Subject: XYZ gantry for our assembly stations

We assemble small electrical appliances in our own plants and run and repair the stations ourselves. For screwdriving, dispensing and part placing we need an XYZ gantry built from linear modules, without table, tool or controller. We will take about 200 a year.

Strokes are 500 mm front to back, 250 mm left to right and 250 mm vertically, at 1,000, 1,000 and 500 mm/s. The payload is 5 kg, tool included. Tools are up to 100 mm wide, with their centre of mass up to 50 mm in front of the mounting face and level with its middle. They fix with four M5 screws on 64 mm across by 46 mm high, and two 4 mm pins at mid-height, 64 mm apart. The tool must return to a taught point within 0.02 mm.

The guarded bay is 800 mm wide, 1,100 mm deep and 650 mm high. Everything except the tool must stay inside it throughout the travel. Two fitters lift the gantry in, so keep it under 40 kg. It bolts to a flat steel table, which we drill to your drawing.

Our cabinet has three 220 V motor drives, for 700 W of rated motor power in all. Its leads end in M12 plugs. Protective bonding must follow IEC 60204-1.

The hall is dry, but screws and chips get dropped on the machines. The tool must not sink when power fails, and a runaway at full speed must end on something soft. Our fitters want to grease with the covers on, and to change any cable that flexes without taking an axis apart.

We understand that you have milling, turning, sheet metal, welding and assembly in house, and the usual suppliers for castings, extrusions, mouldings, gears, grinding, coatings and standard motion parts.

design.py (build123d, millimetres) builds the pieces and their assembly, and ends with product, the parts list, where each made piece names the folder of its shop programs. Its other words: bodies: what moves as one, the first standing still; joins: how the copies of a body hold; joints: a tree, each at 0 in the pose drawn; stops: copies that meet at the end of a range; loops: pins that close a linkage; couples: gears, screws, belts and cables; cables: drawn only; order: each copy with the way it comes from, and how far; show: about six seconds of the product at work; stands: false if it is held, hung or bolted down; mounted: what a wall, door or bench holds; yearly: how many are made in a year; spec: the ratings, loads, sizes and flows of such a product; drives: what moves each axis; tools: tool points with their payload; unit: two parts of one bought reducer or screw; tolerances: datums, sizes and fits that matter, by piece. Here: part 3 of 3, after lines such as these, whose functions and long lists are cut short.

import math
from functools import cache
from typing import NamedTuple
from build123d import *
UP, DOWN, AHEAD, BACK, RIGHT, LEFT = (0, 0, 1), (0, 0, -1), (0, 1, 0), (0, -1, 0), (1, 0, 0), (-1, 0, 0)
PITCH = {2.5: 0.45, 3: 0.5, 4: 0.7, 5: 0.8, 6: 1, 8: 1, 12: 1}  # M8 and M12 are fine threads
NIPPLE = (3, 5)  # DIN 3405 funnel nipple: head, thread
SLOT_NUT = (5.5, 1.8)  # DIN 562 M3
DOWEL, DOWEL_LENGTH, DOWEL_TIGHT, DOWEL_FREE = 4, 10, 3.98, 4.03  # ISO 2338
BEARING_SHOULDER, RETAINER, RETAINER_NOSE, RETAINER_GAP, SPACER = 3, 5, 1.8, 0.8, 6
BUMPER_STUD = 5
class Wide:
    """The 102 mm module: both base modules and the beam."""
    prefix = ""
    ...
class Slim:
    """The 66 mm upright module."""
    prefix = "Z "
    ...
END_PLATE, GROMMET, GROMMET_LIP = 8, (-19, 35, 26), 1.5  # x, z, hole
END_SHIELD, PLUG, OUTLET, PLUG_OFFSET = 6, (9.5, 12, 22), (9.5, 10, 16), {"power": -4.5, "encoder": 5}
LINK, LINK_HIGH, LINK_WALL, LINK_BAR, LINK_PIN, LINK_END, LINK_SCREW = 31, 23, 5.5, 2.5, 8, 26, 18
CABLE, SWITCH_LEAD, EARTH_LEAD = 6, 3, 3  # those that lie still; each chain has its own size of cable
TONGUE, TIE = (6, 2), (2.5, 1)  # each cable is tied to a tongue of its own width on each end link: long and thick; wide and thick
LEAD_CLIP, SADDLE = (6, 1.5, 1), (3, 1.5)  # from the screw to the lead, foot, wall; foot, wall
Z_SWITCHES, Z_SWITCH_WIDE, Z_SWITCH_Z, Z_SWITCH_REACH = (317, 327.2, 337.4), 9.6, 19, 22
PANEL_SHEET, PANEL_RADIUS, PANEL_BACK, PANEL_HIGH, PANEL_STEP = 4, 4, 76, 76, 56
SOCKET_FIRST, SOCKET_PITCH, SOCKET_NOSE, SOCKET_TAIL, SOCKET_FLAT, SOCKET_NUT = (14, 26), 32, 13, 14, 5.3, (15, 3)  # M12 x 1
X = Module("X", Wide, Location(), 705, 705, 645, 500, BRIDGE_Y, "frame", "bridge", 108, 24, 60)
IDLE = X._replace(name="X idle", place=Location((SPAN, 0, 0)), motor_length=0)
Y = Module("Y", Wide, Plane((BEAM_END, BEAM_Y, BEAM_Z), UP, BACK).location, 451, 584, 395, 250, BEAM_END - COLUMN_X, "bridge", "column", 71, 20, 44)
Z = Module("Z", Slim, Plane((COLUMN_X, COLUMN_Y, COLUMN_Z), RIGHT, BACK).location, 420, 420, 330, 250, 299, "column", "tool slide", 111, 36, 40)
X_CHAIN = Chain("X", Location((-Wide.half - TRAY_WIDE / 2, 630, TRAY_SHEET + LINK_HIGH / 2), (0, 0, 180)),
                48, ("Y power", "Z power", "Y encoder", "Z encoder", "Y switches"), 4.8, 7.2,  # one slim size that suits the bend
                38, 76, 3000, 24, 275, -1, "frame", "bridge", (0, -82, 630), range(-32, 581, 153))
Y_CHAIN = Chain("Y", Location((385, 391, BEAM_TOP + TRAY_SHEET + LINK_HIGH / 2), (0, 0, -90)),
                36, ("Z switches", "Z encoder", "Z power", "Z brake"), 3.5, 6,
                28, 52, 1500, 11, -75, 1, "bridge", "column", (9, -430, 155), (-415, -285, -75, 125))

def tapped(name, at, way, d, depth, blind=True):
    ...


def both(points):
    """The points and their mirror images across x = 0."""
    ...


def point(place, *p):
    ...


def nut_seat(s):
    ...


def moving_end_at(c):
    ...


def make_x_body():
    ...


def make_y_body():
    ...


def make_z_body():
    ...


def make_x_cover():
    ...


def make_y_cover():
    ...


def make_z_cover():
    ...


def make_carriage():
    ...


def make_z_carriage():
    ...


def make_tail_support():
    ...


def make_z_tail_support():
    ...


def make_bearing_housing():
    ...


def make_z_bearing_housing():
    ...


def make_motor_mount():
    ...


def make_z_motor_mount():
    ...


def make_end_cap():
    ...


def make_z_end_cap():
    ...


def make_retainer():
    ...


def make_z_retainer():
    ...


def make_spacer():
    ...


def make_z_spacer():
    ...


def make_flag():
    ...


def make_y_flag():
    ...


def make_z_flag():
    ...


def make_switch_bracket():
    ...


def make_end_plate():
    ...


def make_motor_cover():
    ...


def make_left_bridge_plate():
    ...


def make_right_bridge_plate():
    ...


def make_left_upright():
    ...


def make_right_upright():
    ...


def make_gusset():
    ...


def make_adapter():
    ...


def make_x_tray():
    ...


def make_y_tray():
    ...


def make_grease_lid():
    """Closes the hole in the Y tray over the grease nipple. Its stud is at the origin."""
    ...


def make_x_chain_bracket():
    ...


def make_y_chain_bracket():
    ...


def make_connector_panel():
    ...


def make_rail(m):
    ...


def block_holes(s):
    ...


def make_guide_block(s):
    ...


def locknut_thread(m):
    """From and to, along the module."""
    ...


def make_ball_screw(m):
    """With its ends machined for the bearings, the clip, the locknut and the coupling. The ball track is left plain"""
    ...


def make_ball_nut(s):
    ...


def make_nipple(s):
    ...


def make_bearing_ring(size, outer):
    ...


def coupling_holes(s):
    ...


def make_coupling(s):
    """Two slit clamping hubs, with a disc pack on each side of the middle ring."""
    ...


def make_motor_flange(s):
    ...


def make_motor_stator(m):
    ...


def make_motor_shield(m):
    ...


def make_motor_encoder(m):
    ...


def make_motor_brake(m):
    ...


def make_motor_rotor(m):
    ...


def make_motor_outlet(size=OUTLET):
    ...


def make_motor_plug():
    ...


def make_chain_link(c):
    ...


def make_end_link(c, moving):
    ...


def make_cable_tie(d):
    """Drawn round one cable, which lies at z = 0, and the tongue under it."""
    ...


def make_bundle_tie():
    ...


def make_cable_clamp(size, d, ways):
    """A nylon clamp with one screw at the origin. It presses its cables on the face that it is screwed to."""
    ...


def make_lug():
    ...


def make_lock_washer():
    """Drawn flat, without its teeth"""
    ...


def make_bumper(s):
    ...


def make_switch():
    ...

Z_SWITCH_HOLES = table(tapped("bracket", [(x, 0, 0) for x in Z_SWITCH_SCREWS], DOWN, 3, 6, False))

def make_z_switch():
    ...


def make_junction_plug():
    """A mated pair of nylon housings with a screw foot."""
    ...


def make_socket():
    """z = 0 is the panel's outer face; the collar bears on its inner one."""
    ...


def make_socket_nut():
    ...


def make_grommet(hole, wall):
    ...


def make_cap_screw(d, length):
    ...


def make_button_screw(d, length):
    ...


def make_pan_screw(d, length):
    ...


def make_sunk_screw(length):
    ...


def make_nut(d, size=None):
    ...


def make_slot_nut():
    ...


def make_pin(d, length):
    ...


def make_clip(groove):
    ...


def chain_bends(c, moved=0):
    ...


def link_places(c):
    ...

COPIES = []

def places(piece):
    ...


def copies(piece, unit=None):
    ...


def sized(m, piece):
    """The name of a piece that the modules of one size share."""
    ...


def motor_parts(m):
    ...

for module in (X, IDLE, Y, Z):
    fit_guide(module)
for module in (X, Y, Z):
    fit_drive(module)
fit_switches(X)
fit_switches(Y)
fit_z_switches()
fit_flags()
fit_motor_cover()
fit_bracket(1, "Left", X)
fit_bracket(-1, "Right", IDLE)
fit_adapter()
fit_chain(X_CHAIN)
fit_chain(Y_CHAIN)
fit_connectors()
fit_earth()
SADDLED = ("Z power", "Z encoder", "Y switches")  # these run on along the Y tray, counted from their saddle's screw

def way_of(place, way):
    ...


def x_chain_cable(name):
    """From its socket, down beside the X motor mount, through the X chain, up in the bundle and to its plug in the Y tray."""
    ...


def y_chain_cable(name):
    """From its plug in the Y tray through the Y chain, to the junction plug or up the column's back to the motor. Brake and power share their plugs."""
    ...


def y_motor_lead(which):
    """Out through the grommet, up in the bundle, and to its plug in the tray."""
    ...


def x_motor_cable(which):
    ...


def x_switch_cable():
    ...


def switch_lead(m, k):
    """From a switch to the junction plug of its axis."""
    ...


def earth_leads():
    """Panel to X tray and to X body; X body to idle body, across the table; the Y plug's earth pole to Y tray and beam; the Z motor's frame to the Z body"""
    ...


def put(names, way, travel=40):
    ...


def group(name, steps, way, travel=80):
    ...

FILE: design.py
def stepper(m):
    """Steps for a module's copies, with the ways given in the module's own frame."""
    def step(pieces, way, travel=40, which=slice(None)):
        names = [name for piece in pieces.split(" + ") for name in
                 (copies(f"{m.letter} {piece}", m.name) or copies(piece.capitalize(), m.name))[which]]
        return put(names, way_of(m.place, way), travel)
    return step


FIRST, SECOND = slice(0, 1), slice(1, 2)


def open_module(m):
    """All but the cover and a wide module's caps. The bearing housing is fixed first; carriage, screw and tail support then slide in from the open end, one by one.

    The left rail of a wide module is tightened as the carriage is run along, and the tail support with the carriage at its end.
    """
    step, wide = stepper(m), m.size is Wide
    ahead, back, up = (way_of(m.place, way) for way in (AHEAD, BACK, UP))
    unit = lambda name, steps, way, travel: group(f"{m.name} {name}", [s for s in steps if s["put"]], way, travel)
    bearing, tail_pair, housing_pair = "fixed bearing inner ring + fixed bearing outer ring", slice(0, 2), slice(2, 4)
    housing = [step("bearing housing", UP, 70), step(bearing, AHEAD, 70, FIRST), step(bearing, AHEAD, 70, SECOND), step("retainer", AHEAD, 60),
               step("retainer screw", BACK), step("mount dowel", AHEAD)]
    mount = [step("motor mount", AHEAD, 140), step("mount screw", AHEAD, 140)]
    slide = [step("carriage", UP), step("carriage dowel", UP), step("guide block", DOWN), step("carriage screw", UP, 60), step("grease nipple", RIGHT)]
    steps = [step("body", UP), step("rail", UP, 50), step("rail screw", UP, 50), step("support dowel", UP, 50)]
    if wide:
        slide += [step("bumper", BACK, which=tail_pair), step("bumper", AHEAD, which=housing_pair)]
        steps += (housing[:1] if m is IDLE else unit("bearing housing", housing, up, 80)) + [step("support screw", UP, 70, housing_pair)]
        tail = [step("tail support", BACK), step("support screw", UP, 70, tail_pair)]
    else:  # mount and end cap stop on the body's ends, which lines up the side screws
        sides = lambda first: [step("support screw, thread lock", way, which=slice(first + k, first + k + 2)) for k, way in ((0, LEFT), (4, RIGHT))]
        steps += unit("bearing housing", [*housing, step("bumper", BACK, which=housing_pair), *mount], ahead, 80) + sides(2)
        tail = unit("tail support", [step("tail support", UP), step("bumper", AHEAD, which=tail_pair), step("end cap", BACK), step("cap screw", BACK)], back, 40) + sides(0)
    steps += [put(copies("Slot nut", m.name) + copies("Slot nut", "Y tray") * (m is Y), back, m.body_end), *unit("carriage", slide, back, m.body_end)]
    if m is IDLE:
        return [s for s in steps + tail if s.get("put", True)]
    screw = [step("ball screw + ball nut", UP), step("tail bearing inner ring + tail bearing outer ring", BACK), step("clip", LEFT)]
    motor = " + ".join([f"motor {part}" for part in [*motor_parts(m), "rotor"]] + (["motor outlet"] if m is Y else ["power plug", "encoder plug"]))
    steps += [*unit("ball screw", screw, back, m.cover_end + 40), step("flange screw", BACK, m.cover_end), step("spacer", AHEAD, 150), step("locknut, thread lock", AHEAD, 150),
              *tail, *mount * wide, *unit("motor", [step(motor, UP), step("coupling", BACK), step("clamp screw", UP, which=SECOND)], ahead, 140),
              *[put(copies(piece, f"{m.name} motor"), ahead, 120) for piece in ("Earth washer", "Earth lug")], step("motor screw", AHEAD, 120), step("clamp screw", UP, which=FIRST)]
    return [s for s in steps if s.get("put", True)]


def close_module(m):
    step = stepper(m)
    front = [step("end cap", BACK, which=FIRST), step("cap screw", BACK, which=slice(0, 4))] if m.size is Wide else []
    rear = [step("end cap", AHEAD, which=SECOND), step("cap screw", AHEAD, which=slice(4, 8))] if m is IDLE else []
    return [step("cover", UP), step("cover screw", UP), *front, *rear]


def one_by_one(unit, way, *pieces):
    return [put(copies(piece, unit), way, 50) for piece in pieces]


def earth_steps(unit, way, fastener="Earth screw"):
    return one_by_one(unit, way, "Earth lug", "Earth washer", fastener)


def bracket_steps(side):
    steps = [put(copies(piece, side), way) for piece, way in [(f"{side} bridge plate", UP), ("Upright dowel", UP), (f"{side} upright", UP),
                                                             ("Gusset", UP), ("Gusset screw", BACK), ("Foot screw", DOWN)]]
    return group(f"{side} bracket", steps, UP) + [put(copies("Plate screw", side), UP, 130)]


def x_tray_steps():
    """The nuts are started on their screws and slid into the slot with the tray; the driver then goes through the outer wall."""
    unit = "X tray"
    return group(unit, [put(copies(unit), UP), *one_by_one(unit, DOWN, "Tray stud", "Earth stud"), *earth_steps(unit, UP, "Earth nut"),
                        {"put": copies("Slot screw", unit), "path": [[-20, 0, 0], [0, 0, 30]]}, put(copies("Slot nut", unit), RIGHT)], AHEAD, 900)


def y_tray_steps():
    unit = "Y tray"
    return [*group(unit, [put(copies(unit), UP), put(copies("Tray stud", unit), DOWN)], UP), put(copies("Slot screw", unit), UP, 50), *earth_steps("Y", UP),
            *one_by_one("Y", UP, "Limit switch", "Switch screw", "Lead clip", "Clip screw", "Y power plug", "Y encoder plug", "Junction plug",
                        "Z encoder junction plug", "Z power junction plug", "Cable saddle", "Z cable saddle", "Grease lid", "Stud nut")]


def panel_steps():
    steps = [put(copies("Connector panel"), UP), put(copies("Earth stud", "panel"), DOWN), put(copies("Earth stud", "cabinet"), BACK),
             *earth_steps("panel", UP, "Earth nut"), *one_by_one("cabinet", AHEAD, "Earth washer", "Earth nut"),
             put([name for piece in SOCKET_KINDS for name in copies(piece)], BACK), put(copies("Socket nut"), AHEAD)]
    return [*group("panel", steps, UP), put(copies("Panel screw"), UP)]


def chain_steps(c):
    own = lambda piece: copies(piece.format(c.letter), c.letter)
    bracket = [put(own("{} chain bracket"), AHEAD, 90)]
    if c is Y_CHAIN:
        bracket = group("Y chain bracket", [*bracket, put(own("Y flag"), DOWN), put(own("Flag screw"), UP)], UP, 360)
    return [put(own("{} chain fixed end"), UP), put(copies("Stud nut", f"{c.letter} tray"), UP), *bracket, put(own("Bracket screw, thread lock"), AHEAD),
            put(own("{} chain moving end"), UP), put(own("End link screw"), UP), *[{"put": [link], "in_place": "opened"} for link in own("{} chain link")]]


def assembly_order():
    y, z = stepper(Y), stepper(Z)
    switches = [step for k in range(len(Z_SWITCHES)) for step in group(f"Z switch {k + 1}", [
        z("switch bracket", UP, which=slice(k, k + 1)), z("limit switch", DOWN, which=slice(k, k + 1)), z("switch screw", UP, which=slice(2 * k, 2 * k + 2))], UP, 120)
        + [z("slot screw", LEFT, which=slice(k, k + 1))]]
    column = [*open_module(Z), *switches, z("flag", BACK, 90), z("flag screw", LEFT), *close_module(Z),
              *group("adapter", [z("adapter", UP), z("column dowel", UP)], AHEAD), z("column screw", DOWN),
              *one_by_one("Z", AHEAD, "Lead clip", "Clip screw", "Z cable saddle", "Saddle screw"), *earth_steps("Z", AHEAD)]
    return [*open_module(X), *close_module(X), *x_tray_steps(), *earth_steps("X", AHEAD),
            *one_by_one("X", RIGHT, "Limit switch", "Switch screw", "Lead clip", "Slot screw", "Flag", "Flag screw", "Junction plug", "Junction screw"),
            *open_module(IDLE), *close_module(IDLE), *earth_steps("X side", RIGHT), *earth_steps("X idle", LEFT),
            *bracket_steps("Left"), *bracket_steps("Right"), put(copies("Beam dowel"), BACK),
            *group("beam", open_module(Y), BACK), put(copies("Beam screw"), BACK, 80), *close_module(Y),
            y("end plate", AHEAD), y("end plate screw", AHEAD), y("grommet", AHEAD), y("motor cover", UP), y("sheet screw", UP),
            *group("column", column, BACK), z("adapter screw", UP, 80), *y_tray_steps(), *chain_steps(X_CHAIN), *chain_steps(Y_CHAIN),
            *one_by_one("Z", UP, "Junction plug", "Junction screw"), *panel_steps(),
            {"put": copies("X cable tie") + copies("Y cable tie") + copies("Bundle tie"), "in_place": "tied"}]


def module_joins(m):
    own = lambda piece: copies(sized(m, piece), m.name)
    joins = [[pin, host, "press"] for piece, hosts in (("Support dowel", copies(f"{m.letter} body", m.name)), ("Carriage dowel", own("carriage")), ("Mount dowel", own("bearing housing")))
             for pin in copies(piece, m.name) for host in hosts]
    if m.motor_length:
        joins += [[own("coupling")[0], shaft, "clamp"] for shaft in (f"{m.name} ball screw-1", f"{m.name} motor rotor-1")]
    return joins


def sense(m):
    """Y counts away from its motor, X and Z toward theirs."""
    return -1 if m is Y else 1


def axis_joints(m):
    along, at = way_of(m.place, (0, sense(m), 0)), point(m.place, 0, m.at, m.size.axis)
    return [{"name": m.name, "type": "slide", "on": m.base, "moves": m.slide, "at": at, "axis": along, "range": sorted(sense(m) * (y - m.at) for y in m.travel)},
            {"name": f"{m.name} screw", "type": "hinge", "on": m.base, "moves": f"{m.name} screw", "axis": along,
             "at": point(m.place, 0, m.housing_at + BEARING_SHOULDER + m.size.fixed[2], m.size.axis)}]


def chain_joints(c):
    bends, most = chain_bends(c), math.ceil(2 * math.degrees(math.asin(LINK / 2 / c.radius)))
    return [{"name": body, "type": "hinge", "on": before, "moves": body, "at": tuple(at.position), "axis": way_of(c.place, RIGHT),
             "range": [round(-bends[body], 3), round(most - bends[body], 3)], "limp": True}
            for before, (body, at) in zip([c.base, *bends], link_places(c).items())]


def traverse(start, end, seconds):
    steps, count = [], round(10 * seconds)
    drawn = {**chain_bends(X_CHAIN), **chain_bends(Y_CHAIN)}
    for k in range(1, count + 1):
        share = (1 - math.cos(math.pi * k / count)) / 2
        x, y = (round(a + share * (b - a), 1) for a, b in zip(start, end))
        bends = {**chain_bends(X_CHAIN, x), **chain_bends(Y_CHAIN, y)}
        steps.append({"move": {"X": x, "Y": y, **{link: round(bends[link] - drawn[link], 3) for link in bends}}, "seconds": 0.1, "steady": True})
    return steps


PICK, PLACE, DIP = (-290, 170), (40, -55), [{"move": {"Z": -220}, "seconds": 0.7}, {"move": {"Z": 0}, "seconds": 0.7}]


# ---------------------------------------------------------------- list of pieces
PROFILE, PLATE_ALLOY, SHEET_ALLOY, SHEET_STEEL, BAR_STEEL = "aluminium 6063-T6", "aluminium 6061-T6", "aluminium 5052-H32", "steel DC01", "steel C45"
NATURAL, BLACK = "anodised aluminium", "black anodised"
MADE = [(PROFILE, NATURAL, ["X body", "Y body", "Z body", "X cover", "Y cover", "Z cover", "Carriage", "Z carriage"]),
        (PLATE_ALLOY, NATURAL, ["Tail support", "Z tail support", "Bearing housing", "Z bearing housing", "Left bridge plate", "Right bridge plate",
                                "Left upright", "Right upright", "Gusset", "Adapter"]),
        (PLATE_ALLOY, BLACK, ["Motor mount", "Z motor mount", "End cap", "Z end cap", "End plate"]),
        (SHEET_ALLOY, NATURAL, ["X tray", "Y tray", "Grease lid"]),
        ("mild steel S235", "zinc steel", ["Connector panel"]),
        (SHEET_STEEL, "black paint", ["Motor cover"]),
        (SHEET_STEEL, "zinc steel", ["X chain bracket", "Y chain bracket", "Switch bracket", "Flag", "Y flag", "Z flag"]),
        (BAR_STEEL, "blackened steel", ["Retainer", "Z retainer", "Spacer", "Z spacer"])]
CATALOGUE = {  # every screw and nut goes in with medium thread lock, but for those of the earth points, which have lock washers
    "ISO4762 M2.5x8": ["Z clamp screw"],
    "ISO4762 M3x6": ["Junction screw"],
    "ISO4762 M3x8": ["Z support screw, thread lock", "Switch screw"],
    "ISO4762 M3x10": ["Rail screw", "Clamp screw"],
    "ISO4762 M3x20": ["Retainer screw"],
    "ISO4762 M3x30": ["Carriage screw"],
    "ISO4762 M4x8": ["Earth screw"],
    "ISO4762 M4x10": ["Z rail screw"],
    "ISO4762 M4x12": ["Z mount screw"],
    "ISO4762 M4x14": ["Z flange screw"],
    "ISO4762 M4x20": ["Z motor screw"],
    "ISO4762 M4x40": ["Mount screw"],
    "ISO4762 M5x12": ["Adapter screw", "Column screw", "Panel screw"],
    "ISO4762 M5x16": ["Support screw", "Flange screw", "Motor screw", "Plate screw", "Beam screw"],
    "ISO4762 M6x20": ["Foot screw", "Gusset screw"],
    "ISO7045 M3x5": ["Flag screw", "Slot screw"],
    "ISO7045 M3x6": ["Z slot screw", "Z switch screw", "Clip screw"],
    "ISO7045 M3x8": ["Sheet screw", "Saddle screw"],
    "ISO7045 M4x8": ["Cover screw"],
    "ISO7380 M3x6": ["End link screw"],
    "ISO7380 M4x8": ["Bracket screw, thread lock"],
    "ISO10642 M4x12": ["Z cap screw"],
    "ISO10642 M4x16": ["Cap screw", "End plate screw"],
    "ISO2338 4x10": ["Support dowel", "Carriage dowel", "Mount dowel", "Upright dowel", "Beam dowel", "Column dowel"],
    "ISO4032 M3": ["Stud nut"],
    "ISO4032 M4": ["Earth nut"],
    "ISO4035 M12x1": ["Locknut, thread lock"],
    "ISO4035 M8x1": ["Z locknut, thread lock"],
    "STUD M3x8": ["Tray stud"],
    "STUD M4x12": ["Earth stud"],
    "DIN6799 8": ["Clip"],
    "DIN6799 6": ["Z clip"],
    "BEARING 6000": ["Tail bearing inner ring", "Tail bearing outer ring"],
    "BEARING 608": ["Z tail bearing inner ring", "Z tail bearing outer ring"],
}
SOCKET_KINDS = {"Power socket": "S-coded, 3 poles and earth, 630 V 12 A", "Z power socket": "M-coded, 5 poles and earth, 630 V 8 A",
                "Encoder socket": "A-coded, 17 poles, 30 V 1.5 A", "Switch socket": "A-coded, 12 poles, 30 V 1.5 A"}  # no power plug fits a signal socket
BLACK_SCREWS = ["Cap screw", "Z cap screw", "End plate screw", "Z support screw, thread lock", "Beam screw", "Gusset screw", "Adapter screw"]


def standard(size, name):
    return {"bought": size, "finish": "blackened steel" if name in BLACK_SCREWS else "steel" if size.startswith(("BEARING", "ISO2338")) else "zinc steel"}


def threads_of(holes):
    return [{"male": False, "d": holes.d, "pitch": PITCH[holes.d], "from": p, "to": tuple(Vector(p) + Vector(holes.way) * holes.depth)} for p in holes.at]


def stud_thread(d, start, end):
    return [{"male": True, "d": d, "pitch": PITCH[d], "from": [0, 0, start], "to": [0, 0, end]}]


def bought(name, material, finish, grams=None, **more):
    return {"bought": name, "material": material, "finish": finish, **({"grams": grams} if grams else {}), **more}

def size_pieces(m, block, block_grams, bearing, coupling_grams, bumper):
    s = m.size
    angular = f"angular contact ball bearing {bearing}, " + " x ".join(map(str, s.fixed))
    return {sized(m, "guide block"): bought(f"{block} profile rail block", "steel", "steel", block_grams, threads=threads_of(block_holes(s)["carriage"])),
            **{sized(m, f"fixed bearing {which} ring"): bought(angular, "bearing steel 100Cr6", "steel") for which in ("inner", "outer")},
            sized(m, "coupling"): bought(f"clamping disc coupling {s.coupling[0]} x {s.coupling[1]}, bores {s.shaft_end} and {s.shaft[0]}", "aluminium", "aluminium",
                                         coupling_grams, threads=threads_of(coupling_holes(s)["thread"])),
            sized(m, "grease nipple"): bought(f"funnel grease nipple DIN 3405 M{s.nipple}", "brass C360", "nickel", threads=stud_thread(s.nipple, 0, -NIPPLE[1])),
            sized(m, "bumper"): bought(f"{bumper} {s.bumper[0]} x {s.bumper[1]} with M{s.bumper_stud} stud", "TPU", "black rubber", threads=stud_thread(s.bumper_stud, 0, -BUMPER_STUD))}


def axis_pieces(m, rail, motor, grams):
    s = m.size
    screw = f"rolled ball screw {s.screw} x {s.lead} C7 with flanged nut, stroke {m.stroke}"
    parts = dict(zip([*motor_parts(m), "rotor"], grams))
    return {f"{m.name} rail": bought(f"{rail} profile rail, {m.rail_length} long", "bearing steel 100Cr6", "steel"),
            f"{m.name} ball screw": bought(screw, "hardened shaft steel", "steel", threads=stud_thread(s.fixed[0], *locknut_thread(m))),
            f"{m.name} ball nut": bought(screw, "case-hardening steel 16MnCr5", "steel"),
            **{f"{m.name} motor {part}": bought(motor, *{"flange": ("aluminium", "aluminium"), "shield": ("aluminium", "aluminium"), "rotor": ("steel", "steel"),
                                                         "encoder": ("PBT-GF30 V0", "black plastic")}
                                                .get(part, ("steel", "black paint")), mass) for part, mass in parts.items()},
            **{f"{m.name} {part}": bought(motor, "PBT-GF30 V0", "black plastic", 6) for part in (["motor outlet"] if m is Y else ["power plug", "encoder plug"])}}


def close_sizes(m):
    """The bores that carry the screw are held to the faces that they stand on. The slim supports fit between the walls."""
    s = m.size
    seat = lambda y: {"at": [0, y, s.axis], "size": "H7", "position": 0.04, "ra": 0.8}
    flanks = lambda half, y: [{"at": p, "place": 0.02} for p in both([(half, y, s.wall_top / 2)])] * (s is Slim)
    support = lambda y: {"datums": [[s.housing_half - 1, y, s.seat], seat(y)["at"]], "features": [seat(y), *flanks(s.housing_half, y)]}
    nut = seat(nut_seat(s) + s.nut[1] / 2)
    keel = [{"at": p, "place": 0.02} for p in both([(s.keel_half, 0, s.keel + 2)])] if s is Wide else []
    return {sized(m, "tail support"): support(s.tail - s.floating[2] / 2),
            sized(m, "bearing housing"): support(BEARING_SHOULDER + s.fixed[2]),
            sized(m, "carriage"): {"datums": [[s.rails[-1], 0, s.seat + s.block[2]], nut["at"]], "features": [nut, *keel]},
            **({"Z body": {"features": flanks(s.wall_inside, m.housing_at)}} if m is Z else {})}


if __name__ == "__main__":
    assembly = Compound(children=[
        *[at * make_x_body() for at in places("X body")],  # X body
        *[at * make_y_body() for at in places("Y body")],  # Y body
        *[at * make_z_body() for at in places("Z body")],  # Z body
        *[at * make_x_cover() for at in places("X cover")],  # X cover
        *[at * make_y_cover() for at in places("Y cover")],  # Y cover
        *[at * make_z_cover() for at in places("Z cover")],  # Z cover
        *[at * make_carriage() for at in places("Carriage")],  # Carriage
        *[at * make_z_carriage() for at in places("Z carriage")],  # Z carriage
        *[at * make_tail_support() for at in places("Tail support")],  # Tail support
        *[at * make_z_tail_support() for at in places("Z tail support")],  # Z tail support
        *[at * make_bearing_housing() for at in places("Bearing housing")],  # Bearing housing
        *[at * make_z_bearing_housing() for at in places("Z bearing housing")],  # Z bearing housing
        *[at * make_motor_mount() for at in places("Motor mount")],  # Motor mount
        *[at * make_z_motor_mount() for at in places("Z motor mount")],  # Z motor mount
        *[at * make_end_cap() for at in places("End cap")],  # End cap
        *[at * make_z_end_cap() for at in places("Z end cap")],  # Z end cap
        *[at * make_retainer() for at in places("Retainer")],  # Retainer
        *[at * make_z_retainer() for at in places("Z retainer")],  # Z retainer
        *[at * make_spacer() for at in places("Spacer")],  # Spacer
        *[at * make_z_spacer() for at in places("Z spacer")],  # Z spacer
        *[at * make_flag() for at in places("Flag")],  # Flag
        *[at * make_y_flag() for at in places("Y flag")],  # Y flag
        *[at * make_z_flag() for at in places("Z flag")],  # Z flag
        *[at * make_switch_bracket() for at in places("Switch bracket")],  # Switch bracket
        *[at * make_end_plate() for at in places("End plate")],  # End plate
        *[at * make_motor_cover() for at in places("Motor cover")],  # Motor cover
        *[at * make_left_bridge_plate() for at in places("Left bridge plate")],  # Left bridge plate
        *[at * make_right_bridge_plate() for at in places("Right bridge plate")],  # Right bridge plate
        *[at * make_left_upright() for at in places("Left upright")],  # Left upright
        *[at * make_right_upright() for at in places("Right upright")],  # Right upright
        *[at * make_gusset() for at in places("Gusset")],  # Gusset
        *[at * make_adapter() for at in places("Adapter")],  # Adapter
        *[at * make_x_tray() for at in places("X tray")],  # X tray
        *[at * make_y_tray() for at in places("Y tray")],  # Y tray
        *[at * make_grease_lid() for at in places("Grease lid")],  # Grease lid
        *[at * make_x_chain_bracket() for at in places("X chain bracket")],  # X chain bracket
        *[at * make_y_chain_bracket() for at in places("Y chain bracket")],  # Y chain bracket
        *[at * make_connector_panel() for at in places("Connector panel")],  # Connector panel
        *[at * make_rail(X) for at in places("X rail")],  # X rail
        *[at * make_ball_screw(X) for at in places("X ball screw")],  # X ball screw
        *[at * make_ball_nut(Wide) for at in places("X ball nut")],  # X ball nut
        *[at * make_motor_flange(Wide) for at in places("X motor flange")],  # X motor flange
        *[at * make_motor_stator(X) for at in places("X motor stator")],  # X motor stator
        *[at * make_motor_shield(X) for at in places("X motor shield")],  # X motor shield
        *[at * make_motor_encoder(X) for at in places("X motor encoder")],  # X motor encoder
        *[at * make_motor_rotor(X) for at in places("X motor rotor")],  # X motor rotor
        *[at * make_motor_plug() for at in places("X power plug")],  # X power plug
        *[at * make_motor_plug() for at in places("X encoder plug")],  # X encoder plug
        *[at * make_rail(Y) for at in places("Y rail")],  # Y rail
        *[at * make_ball_screw(Y) for at in places("Y ball screw")],  # Y ball screw
        *[at * make_ball_nut(Wide) for at in places("Y ball nut")],  # Y ball nut
        *[at * make_motor_flange(Wide) for at in places("Y motor flange")],  # Y motor flange
        *[at * make_motor_stator(Y) for at in places("Y motor stator")],  # Y motor stator
        *[at * make_motor_shield(Y) for at in places("Y motor shield")],  # Y motor shield
        *[at * make_motor_encoder(Y) for at in places("Y motor encoder")],  # Y motor encoder
        *[at * make_motor_rotor(Y) for at in places("Y motor rotor")],  # Y motor rotor
        *[at * make_motor_outlet() for at in places("Y motor outlet")],  # Y motor outlet
        *[at * make_junction_plug() for at in places("Y power plug")],  # Y power plug
        *[at * make_junction_plug() for at in places("Y encoder plug")],  # Y encoder plug
        *[at * make_rail(Z) for at in places("Z rail")],  # Z rail
        *[at * make_ball_screw(Z) for at in places("Z ball screw")],  # Z ball screw
        *[at * make_ball_nut(Slim) for at in places("Z ball nut")],  # Z ball nut
        *[at * make_motor_flange(Slim) for at in places("Z motor flange")],  # Z motor flange
        *[at * make_motor_stator(Z) for at in places("Z motor stator")],  # Z motor stator
        *[at * make_motor_shield(Z) for at in places("Z motor shield")],  # Z motor shield
        *[at * make_motor_encoder(Z) for at in places("Z motor encoder")],  # Z motor encoder
        *[at * make_motor_brake(Z) for at in places("Z motor brake")],  # Z motor brake
        *[at * make_motor_rotor(Z) for at in places("Z motor rotor")],  # Z motor rotor
        *[at * make_motor_plug() for at in places("Z power plug")],  # Z power plug
        *[at * make_motor_plug() for at in places("Z encoder plug")],  # Z encoder plug
        *[at * make_guide_block(Wide) for at in places("Guide block")],  # Guide block
        *[at * make_coupling(Wide) for at in places("Coupling")],  # Coupling
        *[at * make_bumper(Wide) for at in places("Bumper")],  # Bumper
        *[at * make_nipple(Wide) for at in places("Grease nipple")],  # Grease nipple
        *[at * make_bearing_ring(Wide.fixed, outer=False) for at in places("Fixed bearing inner ring")],  # Fixed bearing inner ring
        *[at * make_bearing_ring(Wide.fixed, outer=True) for at in places("Fixed bearing outer ring")],  # Fixed bearing outer ring
        *[at * make_bearing_ring(Wide.floating, outer=False) for at in places("Tail bearing inner ring")],  # Tail bearing inner ring
        *[at * make_bearing_ring(Wide.floating, outer=True) for at in places("Tail bearing outer ring")],  # Tail bearing outer ring
        *[at * make_guide_block(Slim) for at in places("Z guide block")],  # Z guide block
        *[at * make_coupling(Slim) for at in places("Z coupling")],  # Z coupling
        *[at * make_bumper(Slim) for at in places("Z bumper")],  # Z bumper
        *[at * make_nipple(Slim) for at in places("Z grease nipple")],  # Z grease nipple
        *[at * make_bearing_ring(Slim.fixed, outer=False) for at in places("Z fixed bearing inner ring")],  # Z fixed bearing inner ring
        *[at * make_bearing_ring(Slim.fixed, outer=True) for at in places("Z fixed bearing outer ring")],  # Z fixed bearing outer ring
        *[at * make_bearing_ring(Slim.floating, outer=False) for at in places("Z tail bearing inner ring")],  # Z tail bearing inner ring
        *[at * make_bearing_ring(Slim.floating, outer=True) for at in places("Z tail bearing outer ring")],  # Z tail bearing outer ring
        *[at * make_chain_link(X_CHAIN) for at in places("X chain link")],  # X chain link
        *[at * make_end_link(X_CHAIN, moving=False) for at in places("X chain fixed end")],  # X chain fixed end
        *[at * make_end_link(X_CHAIN, moving=True) for at in places("X chain moving end")],  # X chain moving end
        *[at * make_chain_link(Y_CHAIN) for at in places("Y chain link")],  # Y chain link
        *[at * make_end_link(Y_CHAIN, moving=False) for at in places("Y chain fixed end")],  # Y chain fixed end
        *[at * make_end_link(Y_CHAIN, moving=True) for at in places("Y chain moving end")],  # Y chain moving end
        *[at * make_switch() for at in places("Limit switch")],  # Limit switch
        *[at * make_z_switch() for at in places("Z limit switch")],  # Z limit switch
        *[at * make_junction_plug() for at in places("Junction plug")],  # Junction plug
        *[at * make_junction_plug() for at in places("Z power junction plug")],  # Z power junction plug
        *[at * make_junction_plug() for at in places("Z encoder junction plug")],  # Z encoder junction plug
        *[at * make_socket() for at in places("Power socket")],  # Power socket
        *[at * make_socket() for at in places("Z power socket")],  # Z power socket
        *[at * make_socket() for at in places("Encoder socket")],  # Encoder socket
        *[at * make_socket() for at in places("Switch socket")],  # Switch socket
        *[at * make_socket_nut() for at in places("Socket nut")],  # Socket nut
        *[at * make_grommet(GROMMET[2], END_PLATE) for at in places("Grommet")],  # Grommet
        *[at * make_cable_clamp(LEAD_CLIP, SWITCH_LEAD, 1) for at in places("Lead clip")],  # Lead clip
        *[at * make_cable_clamp((X_CHAIN.lane, *SADDLE), X_CHAIN.cable, len(SADDLED)) for at in places("Cable saddle")],  # Cable saddle
        *[at * make_cable_clamp((Y_CHAIN.lane, *SADDLE), Y_CHAIN.cable, len(Y_CHAIN.cables)) for at in places("Z cable saddle")],  # Z cable saddle
        *[at * make_lug() for at in places("Earth lug")],  # Earth lug
        *[at * make_lock_washer() for at in places("Earth washer")],  # Earth washer
        *[at * make_bundle_tie() for at in places("Bundle tie")],  # Bundle tie
        *[at * make_cable_tie(X_CHAIN.cable) for at in places("X cable tie")],  # X cable tie
        *[at * make_cable_tie(Y_CHAIN.cable) for at in places("Y cable tie")],  # Y cable tie
        *[at * make_slot_nut() for at in places("Slot nut")],  # Slot nut
        *[at * make_cap_screw(2.5, 8) for at in places("Z clamp screw")],  # Z clamp screw
        *[at * make_cap_screw(3, 8) for at in places("Z support screw, thread lock")],  # Z support screw, thread lock
        *[at * make_cap_screw(3, 8) for at in places("Switch screw")],  # Switch screw
        *[at * make_cap_screw(3, 6) for at in places("Junction screw")],  # Junction screw
        *[at * make_cap_screw(3, 10) for at in places("Rail screw")],  # Rail screw
        *[at * make_cap_screw(3, 10) for at in places("Clamp screw")],  # Clamp screw
        *[at * make_cap_screw(3, 20) for at in places("Retainer screw")],  # Retainer screw
        *[at * make_cap_screw(3, 30) for at in places("Carriage screw")],  # Carriage screw
        *[at * make_cap_screw(4, 10) for at in places("Z rail screw")],  # Z rail screw
        *[at * make_cap_screw(4, 12) for at in places("Z mount screw")],  # Z mount screw
        *[at * make_cap_screw(4, 20) for at in places("Z motor screw")],  # Z motor screw
        *[at * make_cap_screw(4, 8) for at in places("Earth screw")],  # Earth screw
        *[at * make_cap_screw(4, 14) for at in places("Z flange screw")],  # Z flange screw
        *[at * make_cap_screw(5, 16) for at in places("Flange screw")],  # Flange screw
        *[at * make_cap_screw(4, 40) for at in places("Mount screw")],  # Mount screw
        *[at * make_cap_screw(5, 12) for at in places("Panel screw")],  # Panel screw
        *[at * make_cap_screw(5, 12) for at in places("Adapter screw")],  # Adapter screw
        *[at * make_cap_screw(5, 12) for at in places("Column screw")],  # Column screw
        *[at * make_cap_screw(5, 16) for at in places("Support screw")],  # Support screw
        *[at * make_cap_screw(5, 16) for at in places("Motor screw")],  # Motor screw
        *[at * make_cap_screw(5, 16) for at in places("Plate screw")],  # Plate screw
        *[at * make_cap_screw(5, 16) for at in places("Beam screw")],  # Beam screw
        *[at * make_cap_screw(6, 20) for at in places("Foot screw")],  # Foot screw
        *[at * make_cap_screw(6, 20) for at in places("Gusset screw")],  # Gusset screw
        *[at * make_pan_screw(3, 5) for at in places("Flag screw")],  # Flag screw
        *[at * make_pan_screw(3, 5) for at in places("Slot screw")],  # Slot screw
        *[at * make_pan_screw(3, 6) for at in places("Z slot screw")],  # Z slot screw
        *[at * make_pan_screw(3, 6) for at in places("Z switch screw")],  # Z switch screw
        *[at * make_pan_screw(3, 6) for at in places("Clip screw")],  # Clip screw
        *[at * make_button_screw(3, 6) for at in places("End link screw")],  # End link screw
        *[at * make_pan_screw(3, 8) for at in places("Sheet screw")],  # Sheet screw
        *[at * make_pan_screw(3, 8) for at in places("Saddle screw")],  # Saddle screw
        *[at * make_pan_screw(4, 8) for at in places("Cover screw")],  # Cover screw
        *[at * make_button_screw(4, 8) for at in places("Bracket screw, thread lock")],  # Bracket screw, thread lock
        *[at * make_sunk_screw(12) for at in places("Z cap screw")],  # Z cap screw
        *[at * make_sunk_screw(16) for at in places("Cap screw")],  # Cap screw
        *[at * make_sunk_screw(16) for at in places("End plate screw")],  # End plate screw
        *[at * make_pin(DOWEL, DOWEL_LENGTH) for at in places("Support dowel")],  # Support dowel
        *[at * make_pin(DOWEL, DOWEL_LENGTH) for at in places("Carriage dowel")],  # Carriage dowel
        *[at * make_pin(DOWEL, DOWEL_LENGTH) for at in places("Mount dowel")],  # Mount dowel
        *[at * make_pin(DOWEL, DOWEL_LENGTH) for at in places("Upright dowel")],  # Upright dowel
        *[at * make_pin(DOWEL, DOWEL_LENGTH) for at in places("Beam dowel")],  # Beam dowel
        *[at * make_pin(DOWEL, DOWEL_LENGTH) for at in places("Column dowel")],  # Column dowel
        *[at * make_nut(3) for at in places("Stud nut")],  # Stud nut
        *[at * make_nut(4) for at in places("Earth nut")],  # Earth nut
        *[at * make_nut(12) for at in places("Locknut, thread lock")],  # Locknut, thread lock
        *[at * make_nut(8) for at in places("Z locknut, thread lock")],  # Z locknut, thread lock
        *[at * make_pin(3, 8) for at in places("Tray stud")],  # Tray stud
        *[at * make_pin(4, 12) for at in places("Earth stud")],  # Earth stud
        *[at * make_clip(8) for at in places("Clip")],  # Clip
        *[at * make_clip(6) for at in places("Z clip")],  # Z clip
    ])

product = {
    "name": "XYZ linear module gantry robot",
    "yearly": 200,
    "pieces": {
        **{name: {"folder": name.lower().replace(" ", "_"), "material": material, "finish": finish} for material, finish, names in MADE for name in names},
        **{name: standard(size, name) for size, names in CATALOGUE.items() for name in names},
        **size_pieces(X, "MGN12H", 54, "7001", 45, "cellular polyurethane buffer, 4.5 J and 1.1 kN at 12 mm,"),
        **size_pieces(Z, "MGW12H", 103, "708", 18, "polyurethane bumper"),
        **axis_pieces(X, "MGN12", "AC servo motor 60 mm 400 W 220 V 1.27 N m 3000 rpm with encoder and plugs", (85, 770, 50, 90, 300)),
        **axis_pieces(Y, "MGN12", "AC servo motor 60 mm 200 W 220 V 0.64 N m 3000 rpm with encoder and flying leads", (85, 470, 50, 90, 200)),
        **axis_pieces(Z, "MGW12", "AC servo motor 40 mm 100 W 220 V 0.32 N m 3000 rpm with encoder, plugs and 24 V brake 0.32 N m", (28, 290, 22, 90, 65, 90)),
        **{f"{c.letter} chain {part}": bought(f"drag chain 18 x {c.wide - 2 * LINK_WALL:g} R{c.radius} {part}", "PA6-GF30", "#2a2a2c plastic")
           for c in (X_CHAIN, Y_CHAIN) for part in ("link", "fixed end", "moving end")},
        "Limit switch": bought("flat inductive proximity switch 24 V PNP, 8 x 23 x 8, range 2.5 mm", "PBT-GF30", "black plastic", 6),
        "Z limit switch": bought("miniature inductive proximity switch 24 V PNP, flush, range 2 mm", "PBT-GF30", "light grey plastic", 3, threads=threads_of(Z_SWITCH_HOLES["bracket"])),
        "Junction plug": bought("keyed nylon plug and socket, 15 poles, with screw foot", "PA6", "#ece6d8 plastic", 8),
        "Y power plug": bought("keyed and shrouded plug and socket, 3 poles and earth, 600 V 9 A, with screw foot", "PA6 V0", "black plastic", 8),
        "Y encoder plug": bought("keyed and screened plug and socket, 15 poles, with screw foot", "PA6", "black plastic", 8),
        "Z power junction plug": bought("keyed and shrouded plug and socket, 5 poles and earth, 600 V 9 A, with screw foot", "PA6 V0", "black plastic", 8),
        "Z encoder junction plug": bought("keyed and screened plug and socket, 9 poles, with screw foot", "PA6", "black plastic", 8),
        **{name: bought(f"rear-mounting M12 panel connector with pins and moulded-on cable, {kind}", "brass C360", "nickel", 14, threads=stud_thread(12, SOCKET_NOSE, -PANEL_SHEET))
           for name, kind in SOCKET_KINDS.items()},
        "Socket nut": bought("panel nut M12 x 1, 15 across flats", "brass C360", "nickel", threads=threads_of(tapped("nut", [(0, 0, 0)], UP, 12, SOCKET_NUT[1]))),
        "Slot nut": bought("square nut DIN 562 M3", "steel", "zinc steel", threads=threads_of(tapped("nut", [(0, 0, 0)], DOWN, 3, SLOT_NUT[1]))),
        "Grommet": bought("rubber grommet for a 26 mm hole", "rubber", "black rubber"),
        "Lead clip": bought("screw-on nylon clip for a 3 mm lead", "PA6", "black plastic"),
        "Cable saddle": bought(f"screw-on nylon clamp for three {X_CHAIN.cable} mm cables", "PA6", "black plastic"),
        "Z cable saddle": bought(f"screw-on nylon clamp for four {Y_CHAIN.cable} mm cables", "PA6", "black plastic"),
        "Earth lug": bought("crimp ring lug M4 for 2.5 mm2", "copper", "tin"),
        "Earth washer": bought("serrated lock washer DIN 6798 A 4.3", "spring steel", "zinc steel"),
        **{name: bought(f"cable tie {TIE[0]} x 100", "PA6", "white plastic") for name in ("X cable tie", "Y cable tie", "Bundle tie")},
    },
    "bodies": {body: [c.name for c in COPIES if c.body == body] for body in dict.fromkeys(c.body for c in COPIES)},
    "joins": [*[join for m in (X, IDLE, Y, Z) for join in module_joins(m)],
              *[[pin, f"{side} bridge plate-1", "press"] for side in ("Left", "Right") for pin in copies("Upright dowel", side)],
              *[[pin, "Left upright-1", "press"] for pin in copies("Beam dowel")],
              *[[pin, "Adapter-1", "press"] for pin in copies("Column dowel")],
              *[[tie, f"{c.letter} chain {'fixed' if k < len(c.cables) else 'moving'} end-1", "tie"]
                for c in (X_CHAIN, Y_CHAIN) for k, tie in enumerate(copies(f"{c.letter} cable tie"))],
              # The studs are clinched: the sheet flows under a flush ribbed head, which is left off
              *[[stud, f"{tray}-1", "press"] for tray in ("X tray", "Y tray") for stud in copies("Tray stud", tray) + copies("Earth stud", tray)],
              *[[stud, "Connector panel-1", "press"] for stud in copies("Earth stud", "panel") + copies("Earth stud", "cabinet")]],
    # The slides run from bumper to bumper; the controller keeps to the rated strokes of 500, 250 and 250.
    "joints": [*[joint for m in (X, Y, Z) for joint in axis_joints(m)], *chain_joints(X_CHAIN), *chain_joints(Y_CHAIN)],
    # A pair of bumpers ends each run, of which one is named. Beyond the rated stroke X has 17 and Y 15 before metal meets, the last 12 on the bumpers.
    "stops": [{"joint": m.name, "at": sense(m) * (y - m.at), "between": [copies(support if m.size is Wide else "Z carriage", m.name)[0], bumper]}
              for m in (X, Y, Z) for y, support, bumper in zip(m.travel, ("Tail support", "Bearing housing"), copies(sized(m, "bumper"), m.name)[::2])],
    "loops": [{"between": [f"{c.letter} link {c.links}", c.slide], "at": tuple(moving_end_at(c).position), "axis": way_of(c.place, RIGHT)} for c in (X_CHAIN, Y_CHAIN)],
    "couples": [{"follows": f"{m.name} screw", "drive": m.name, "ratio": -360 / m.size.lead, "between": [f"{m.name} ball screw-1", f"{m.name} ball nut-1"], "unit": True}
                for m in (X, Y, Z)],
    # Thrust is 2 pi x torque x 0.9 / lead; speed is that at 3000 rpm.
    "drives": [{"joint": "X", "by": ["X motor stator-1", "X motor rotor-1"], "rated": 358, "peak": 1100, "speed": 1000},
               {"joint": "Y", "by": ["Y motor stator-1", "Y motor rotor-1"], "rated": 180, "peak": 540, "speed": 1000},
               {"joint": "Z", "by": ["Z motor stator-1", "Z motor rotor-1"], "rated": 180, "peak": 535, "speed": 500, "brake": True}],
    # The tool may put 19 N m on the Z block, a third of its static rating, and be 100 wide. The rails are greased through the side slots.
    "tools": [{"on": "Z carriage-1", "at": point(Z.place, 0, Z.at, Slim.ear_top), "payload_kg": 5}],
    # Supply rails. All come from the control cabinet, which is left out, and end at the panel's sockets:
    #   220 V three-phase from drive X, 2.8 A (8.4 peak), with earth: cable "X power" to the X motor
    #   220 V three-phase from drive Y, 1.2 A (3.6 peak), with earth: cable "Y power" through the X chain
    #   220 V three-phase from drive Z, 0.8 A (2.4 peak), with earth: cable "Z power" through both chains, with a plug between them
    #   24 V, 0.3 A from the brake output of drive Z: two more cores of "Z power" in the X chain, then cable "Z brake" to the Z brake
    #   5 V, 0.2 A from each drive's encoder input: cables "X encoder", "Y encoder" and "Z encoder"
    #   24 V, 0.15 A from the controller's supply: three switches an axis, each through its junction plug to an input of its own, by
    #   "X switches" and "Y switches"; the latter runs on as "Z switches", and brings four spare cores for a tool to the Z junction plug
    # The power cables are screened, with four cores of 0.5 mm2 (Z: 0.25); their sockets bear 12 A (Z: 8 A). Each drive lies behind a breaker
    # and trips when its motor is overloaded. The stop button on the cabinet cuts all three drives through a safety relay, and the Z brake closes.
    # The cabinet's earth lead has its own stud on the panel, and each motor its earth core. Leads of 2.5 mm2 bond the trays and all four bodies.
    # The chains carry continuous-flex cables that are rated for a bend of 7.5 diameters. Each passes one chain only, and has a plug at both ends.
    # The robot itself carries no board. Each cable holds all its cores, out and back, and is drawn as one line
    "cables": [*[x_chain_cable(name) for name in X_CHAIN.cables], *[y_chain_cable(name) for name in Y_CHAIN.cables],
               *[lead(which) for lead in (x_motor_cable, y_motor_lead) for which in PLUG_OFFSET],
               x_switch_cable(), *[switch_lead(m, k) for m in (X, Y, Z) for k in range(3)], *earth_leads()],
    "order": assembly_order(),
    "show": [*traverse((0, 0), PICK, 1.2), *DIP, *traverse(PICK, PLACE, 1.4), *DIP, *traverse(PLACE, (0, 0), 0.6)],
    "tolerances": {**close_sizes(X), **close_sizes(Z)},
    "stands": False,
    # Each base takes ten M6 from below, 8 to 10 deep, with its cover on (or ten M5 from above, with it off), inside the user's guard.
    # The driven one is dowelled; the idle one is tightened as the bridge is run along.
    "mounted": copies("X body"),
    "spec": {"grams": 33000, "volts": 220, "watts": 700},
}
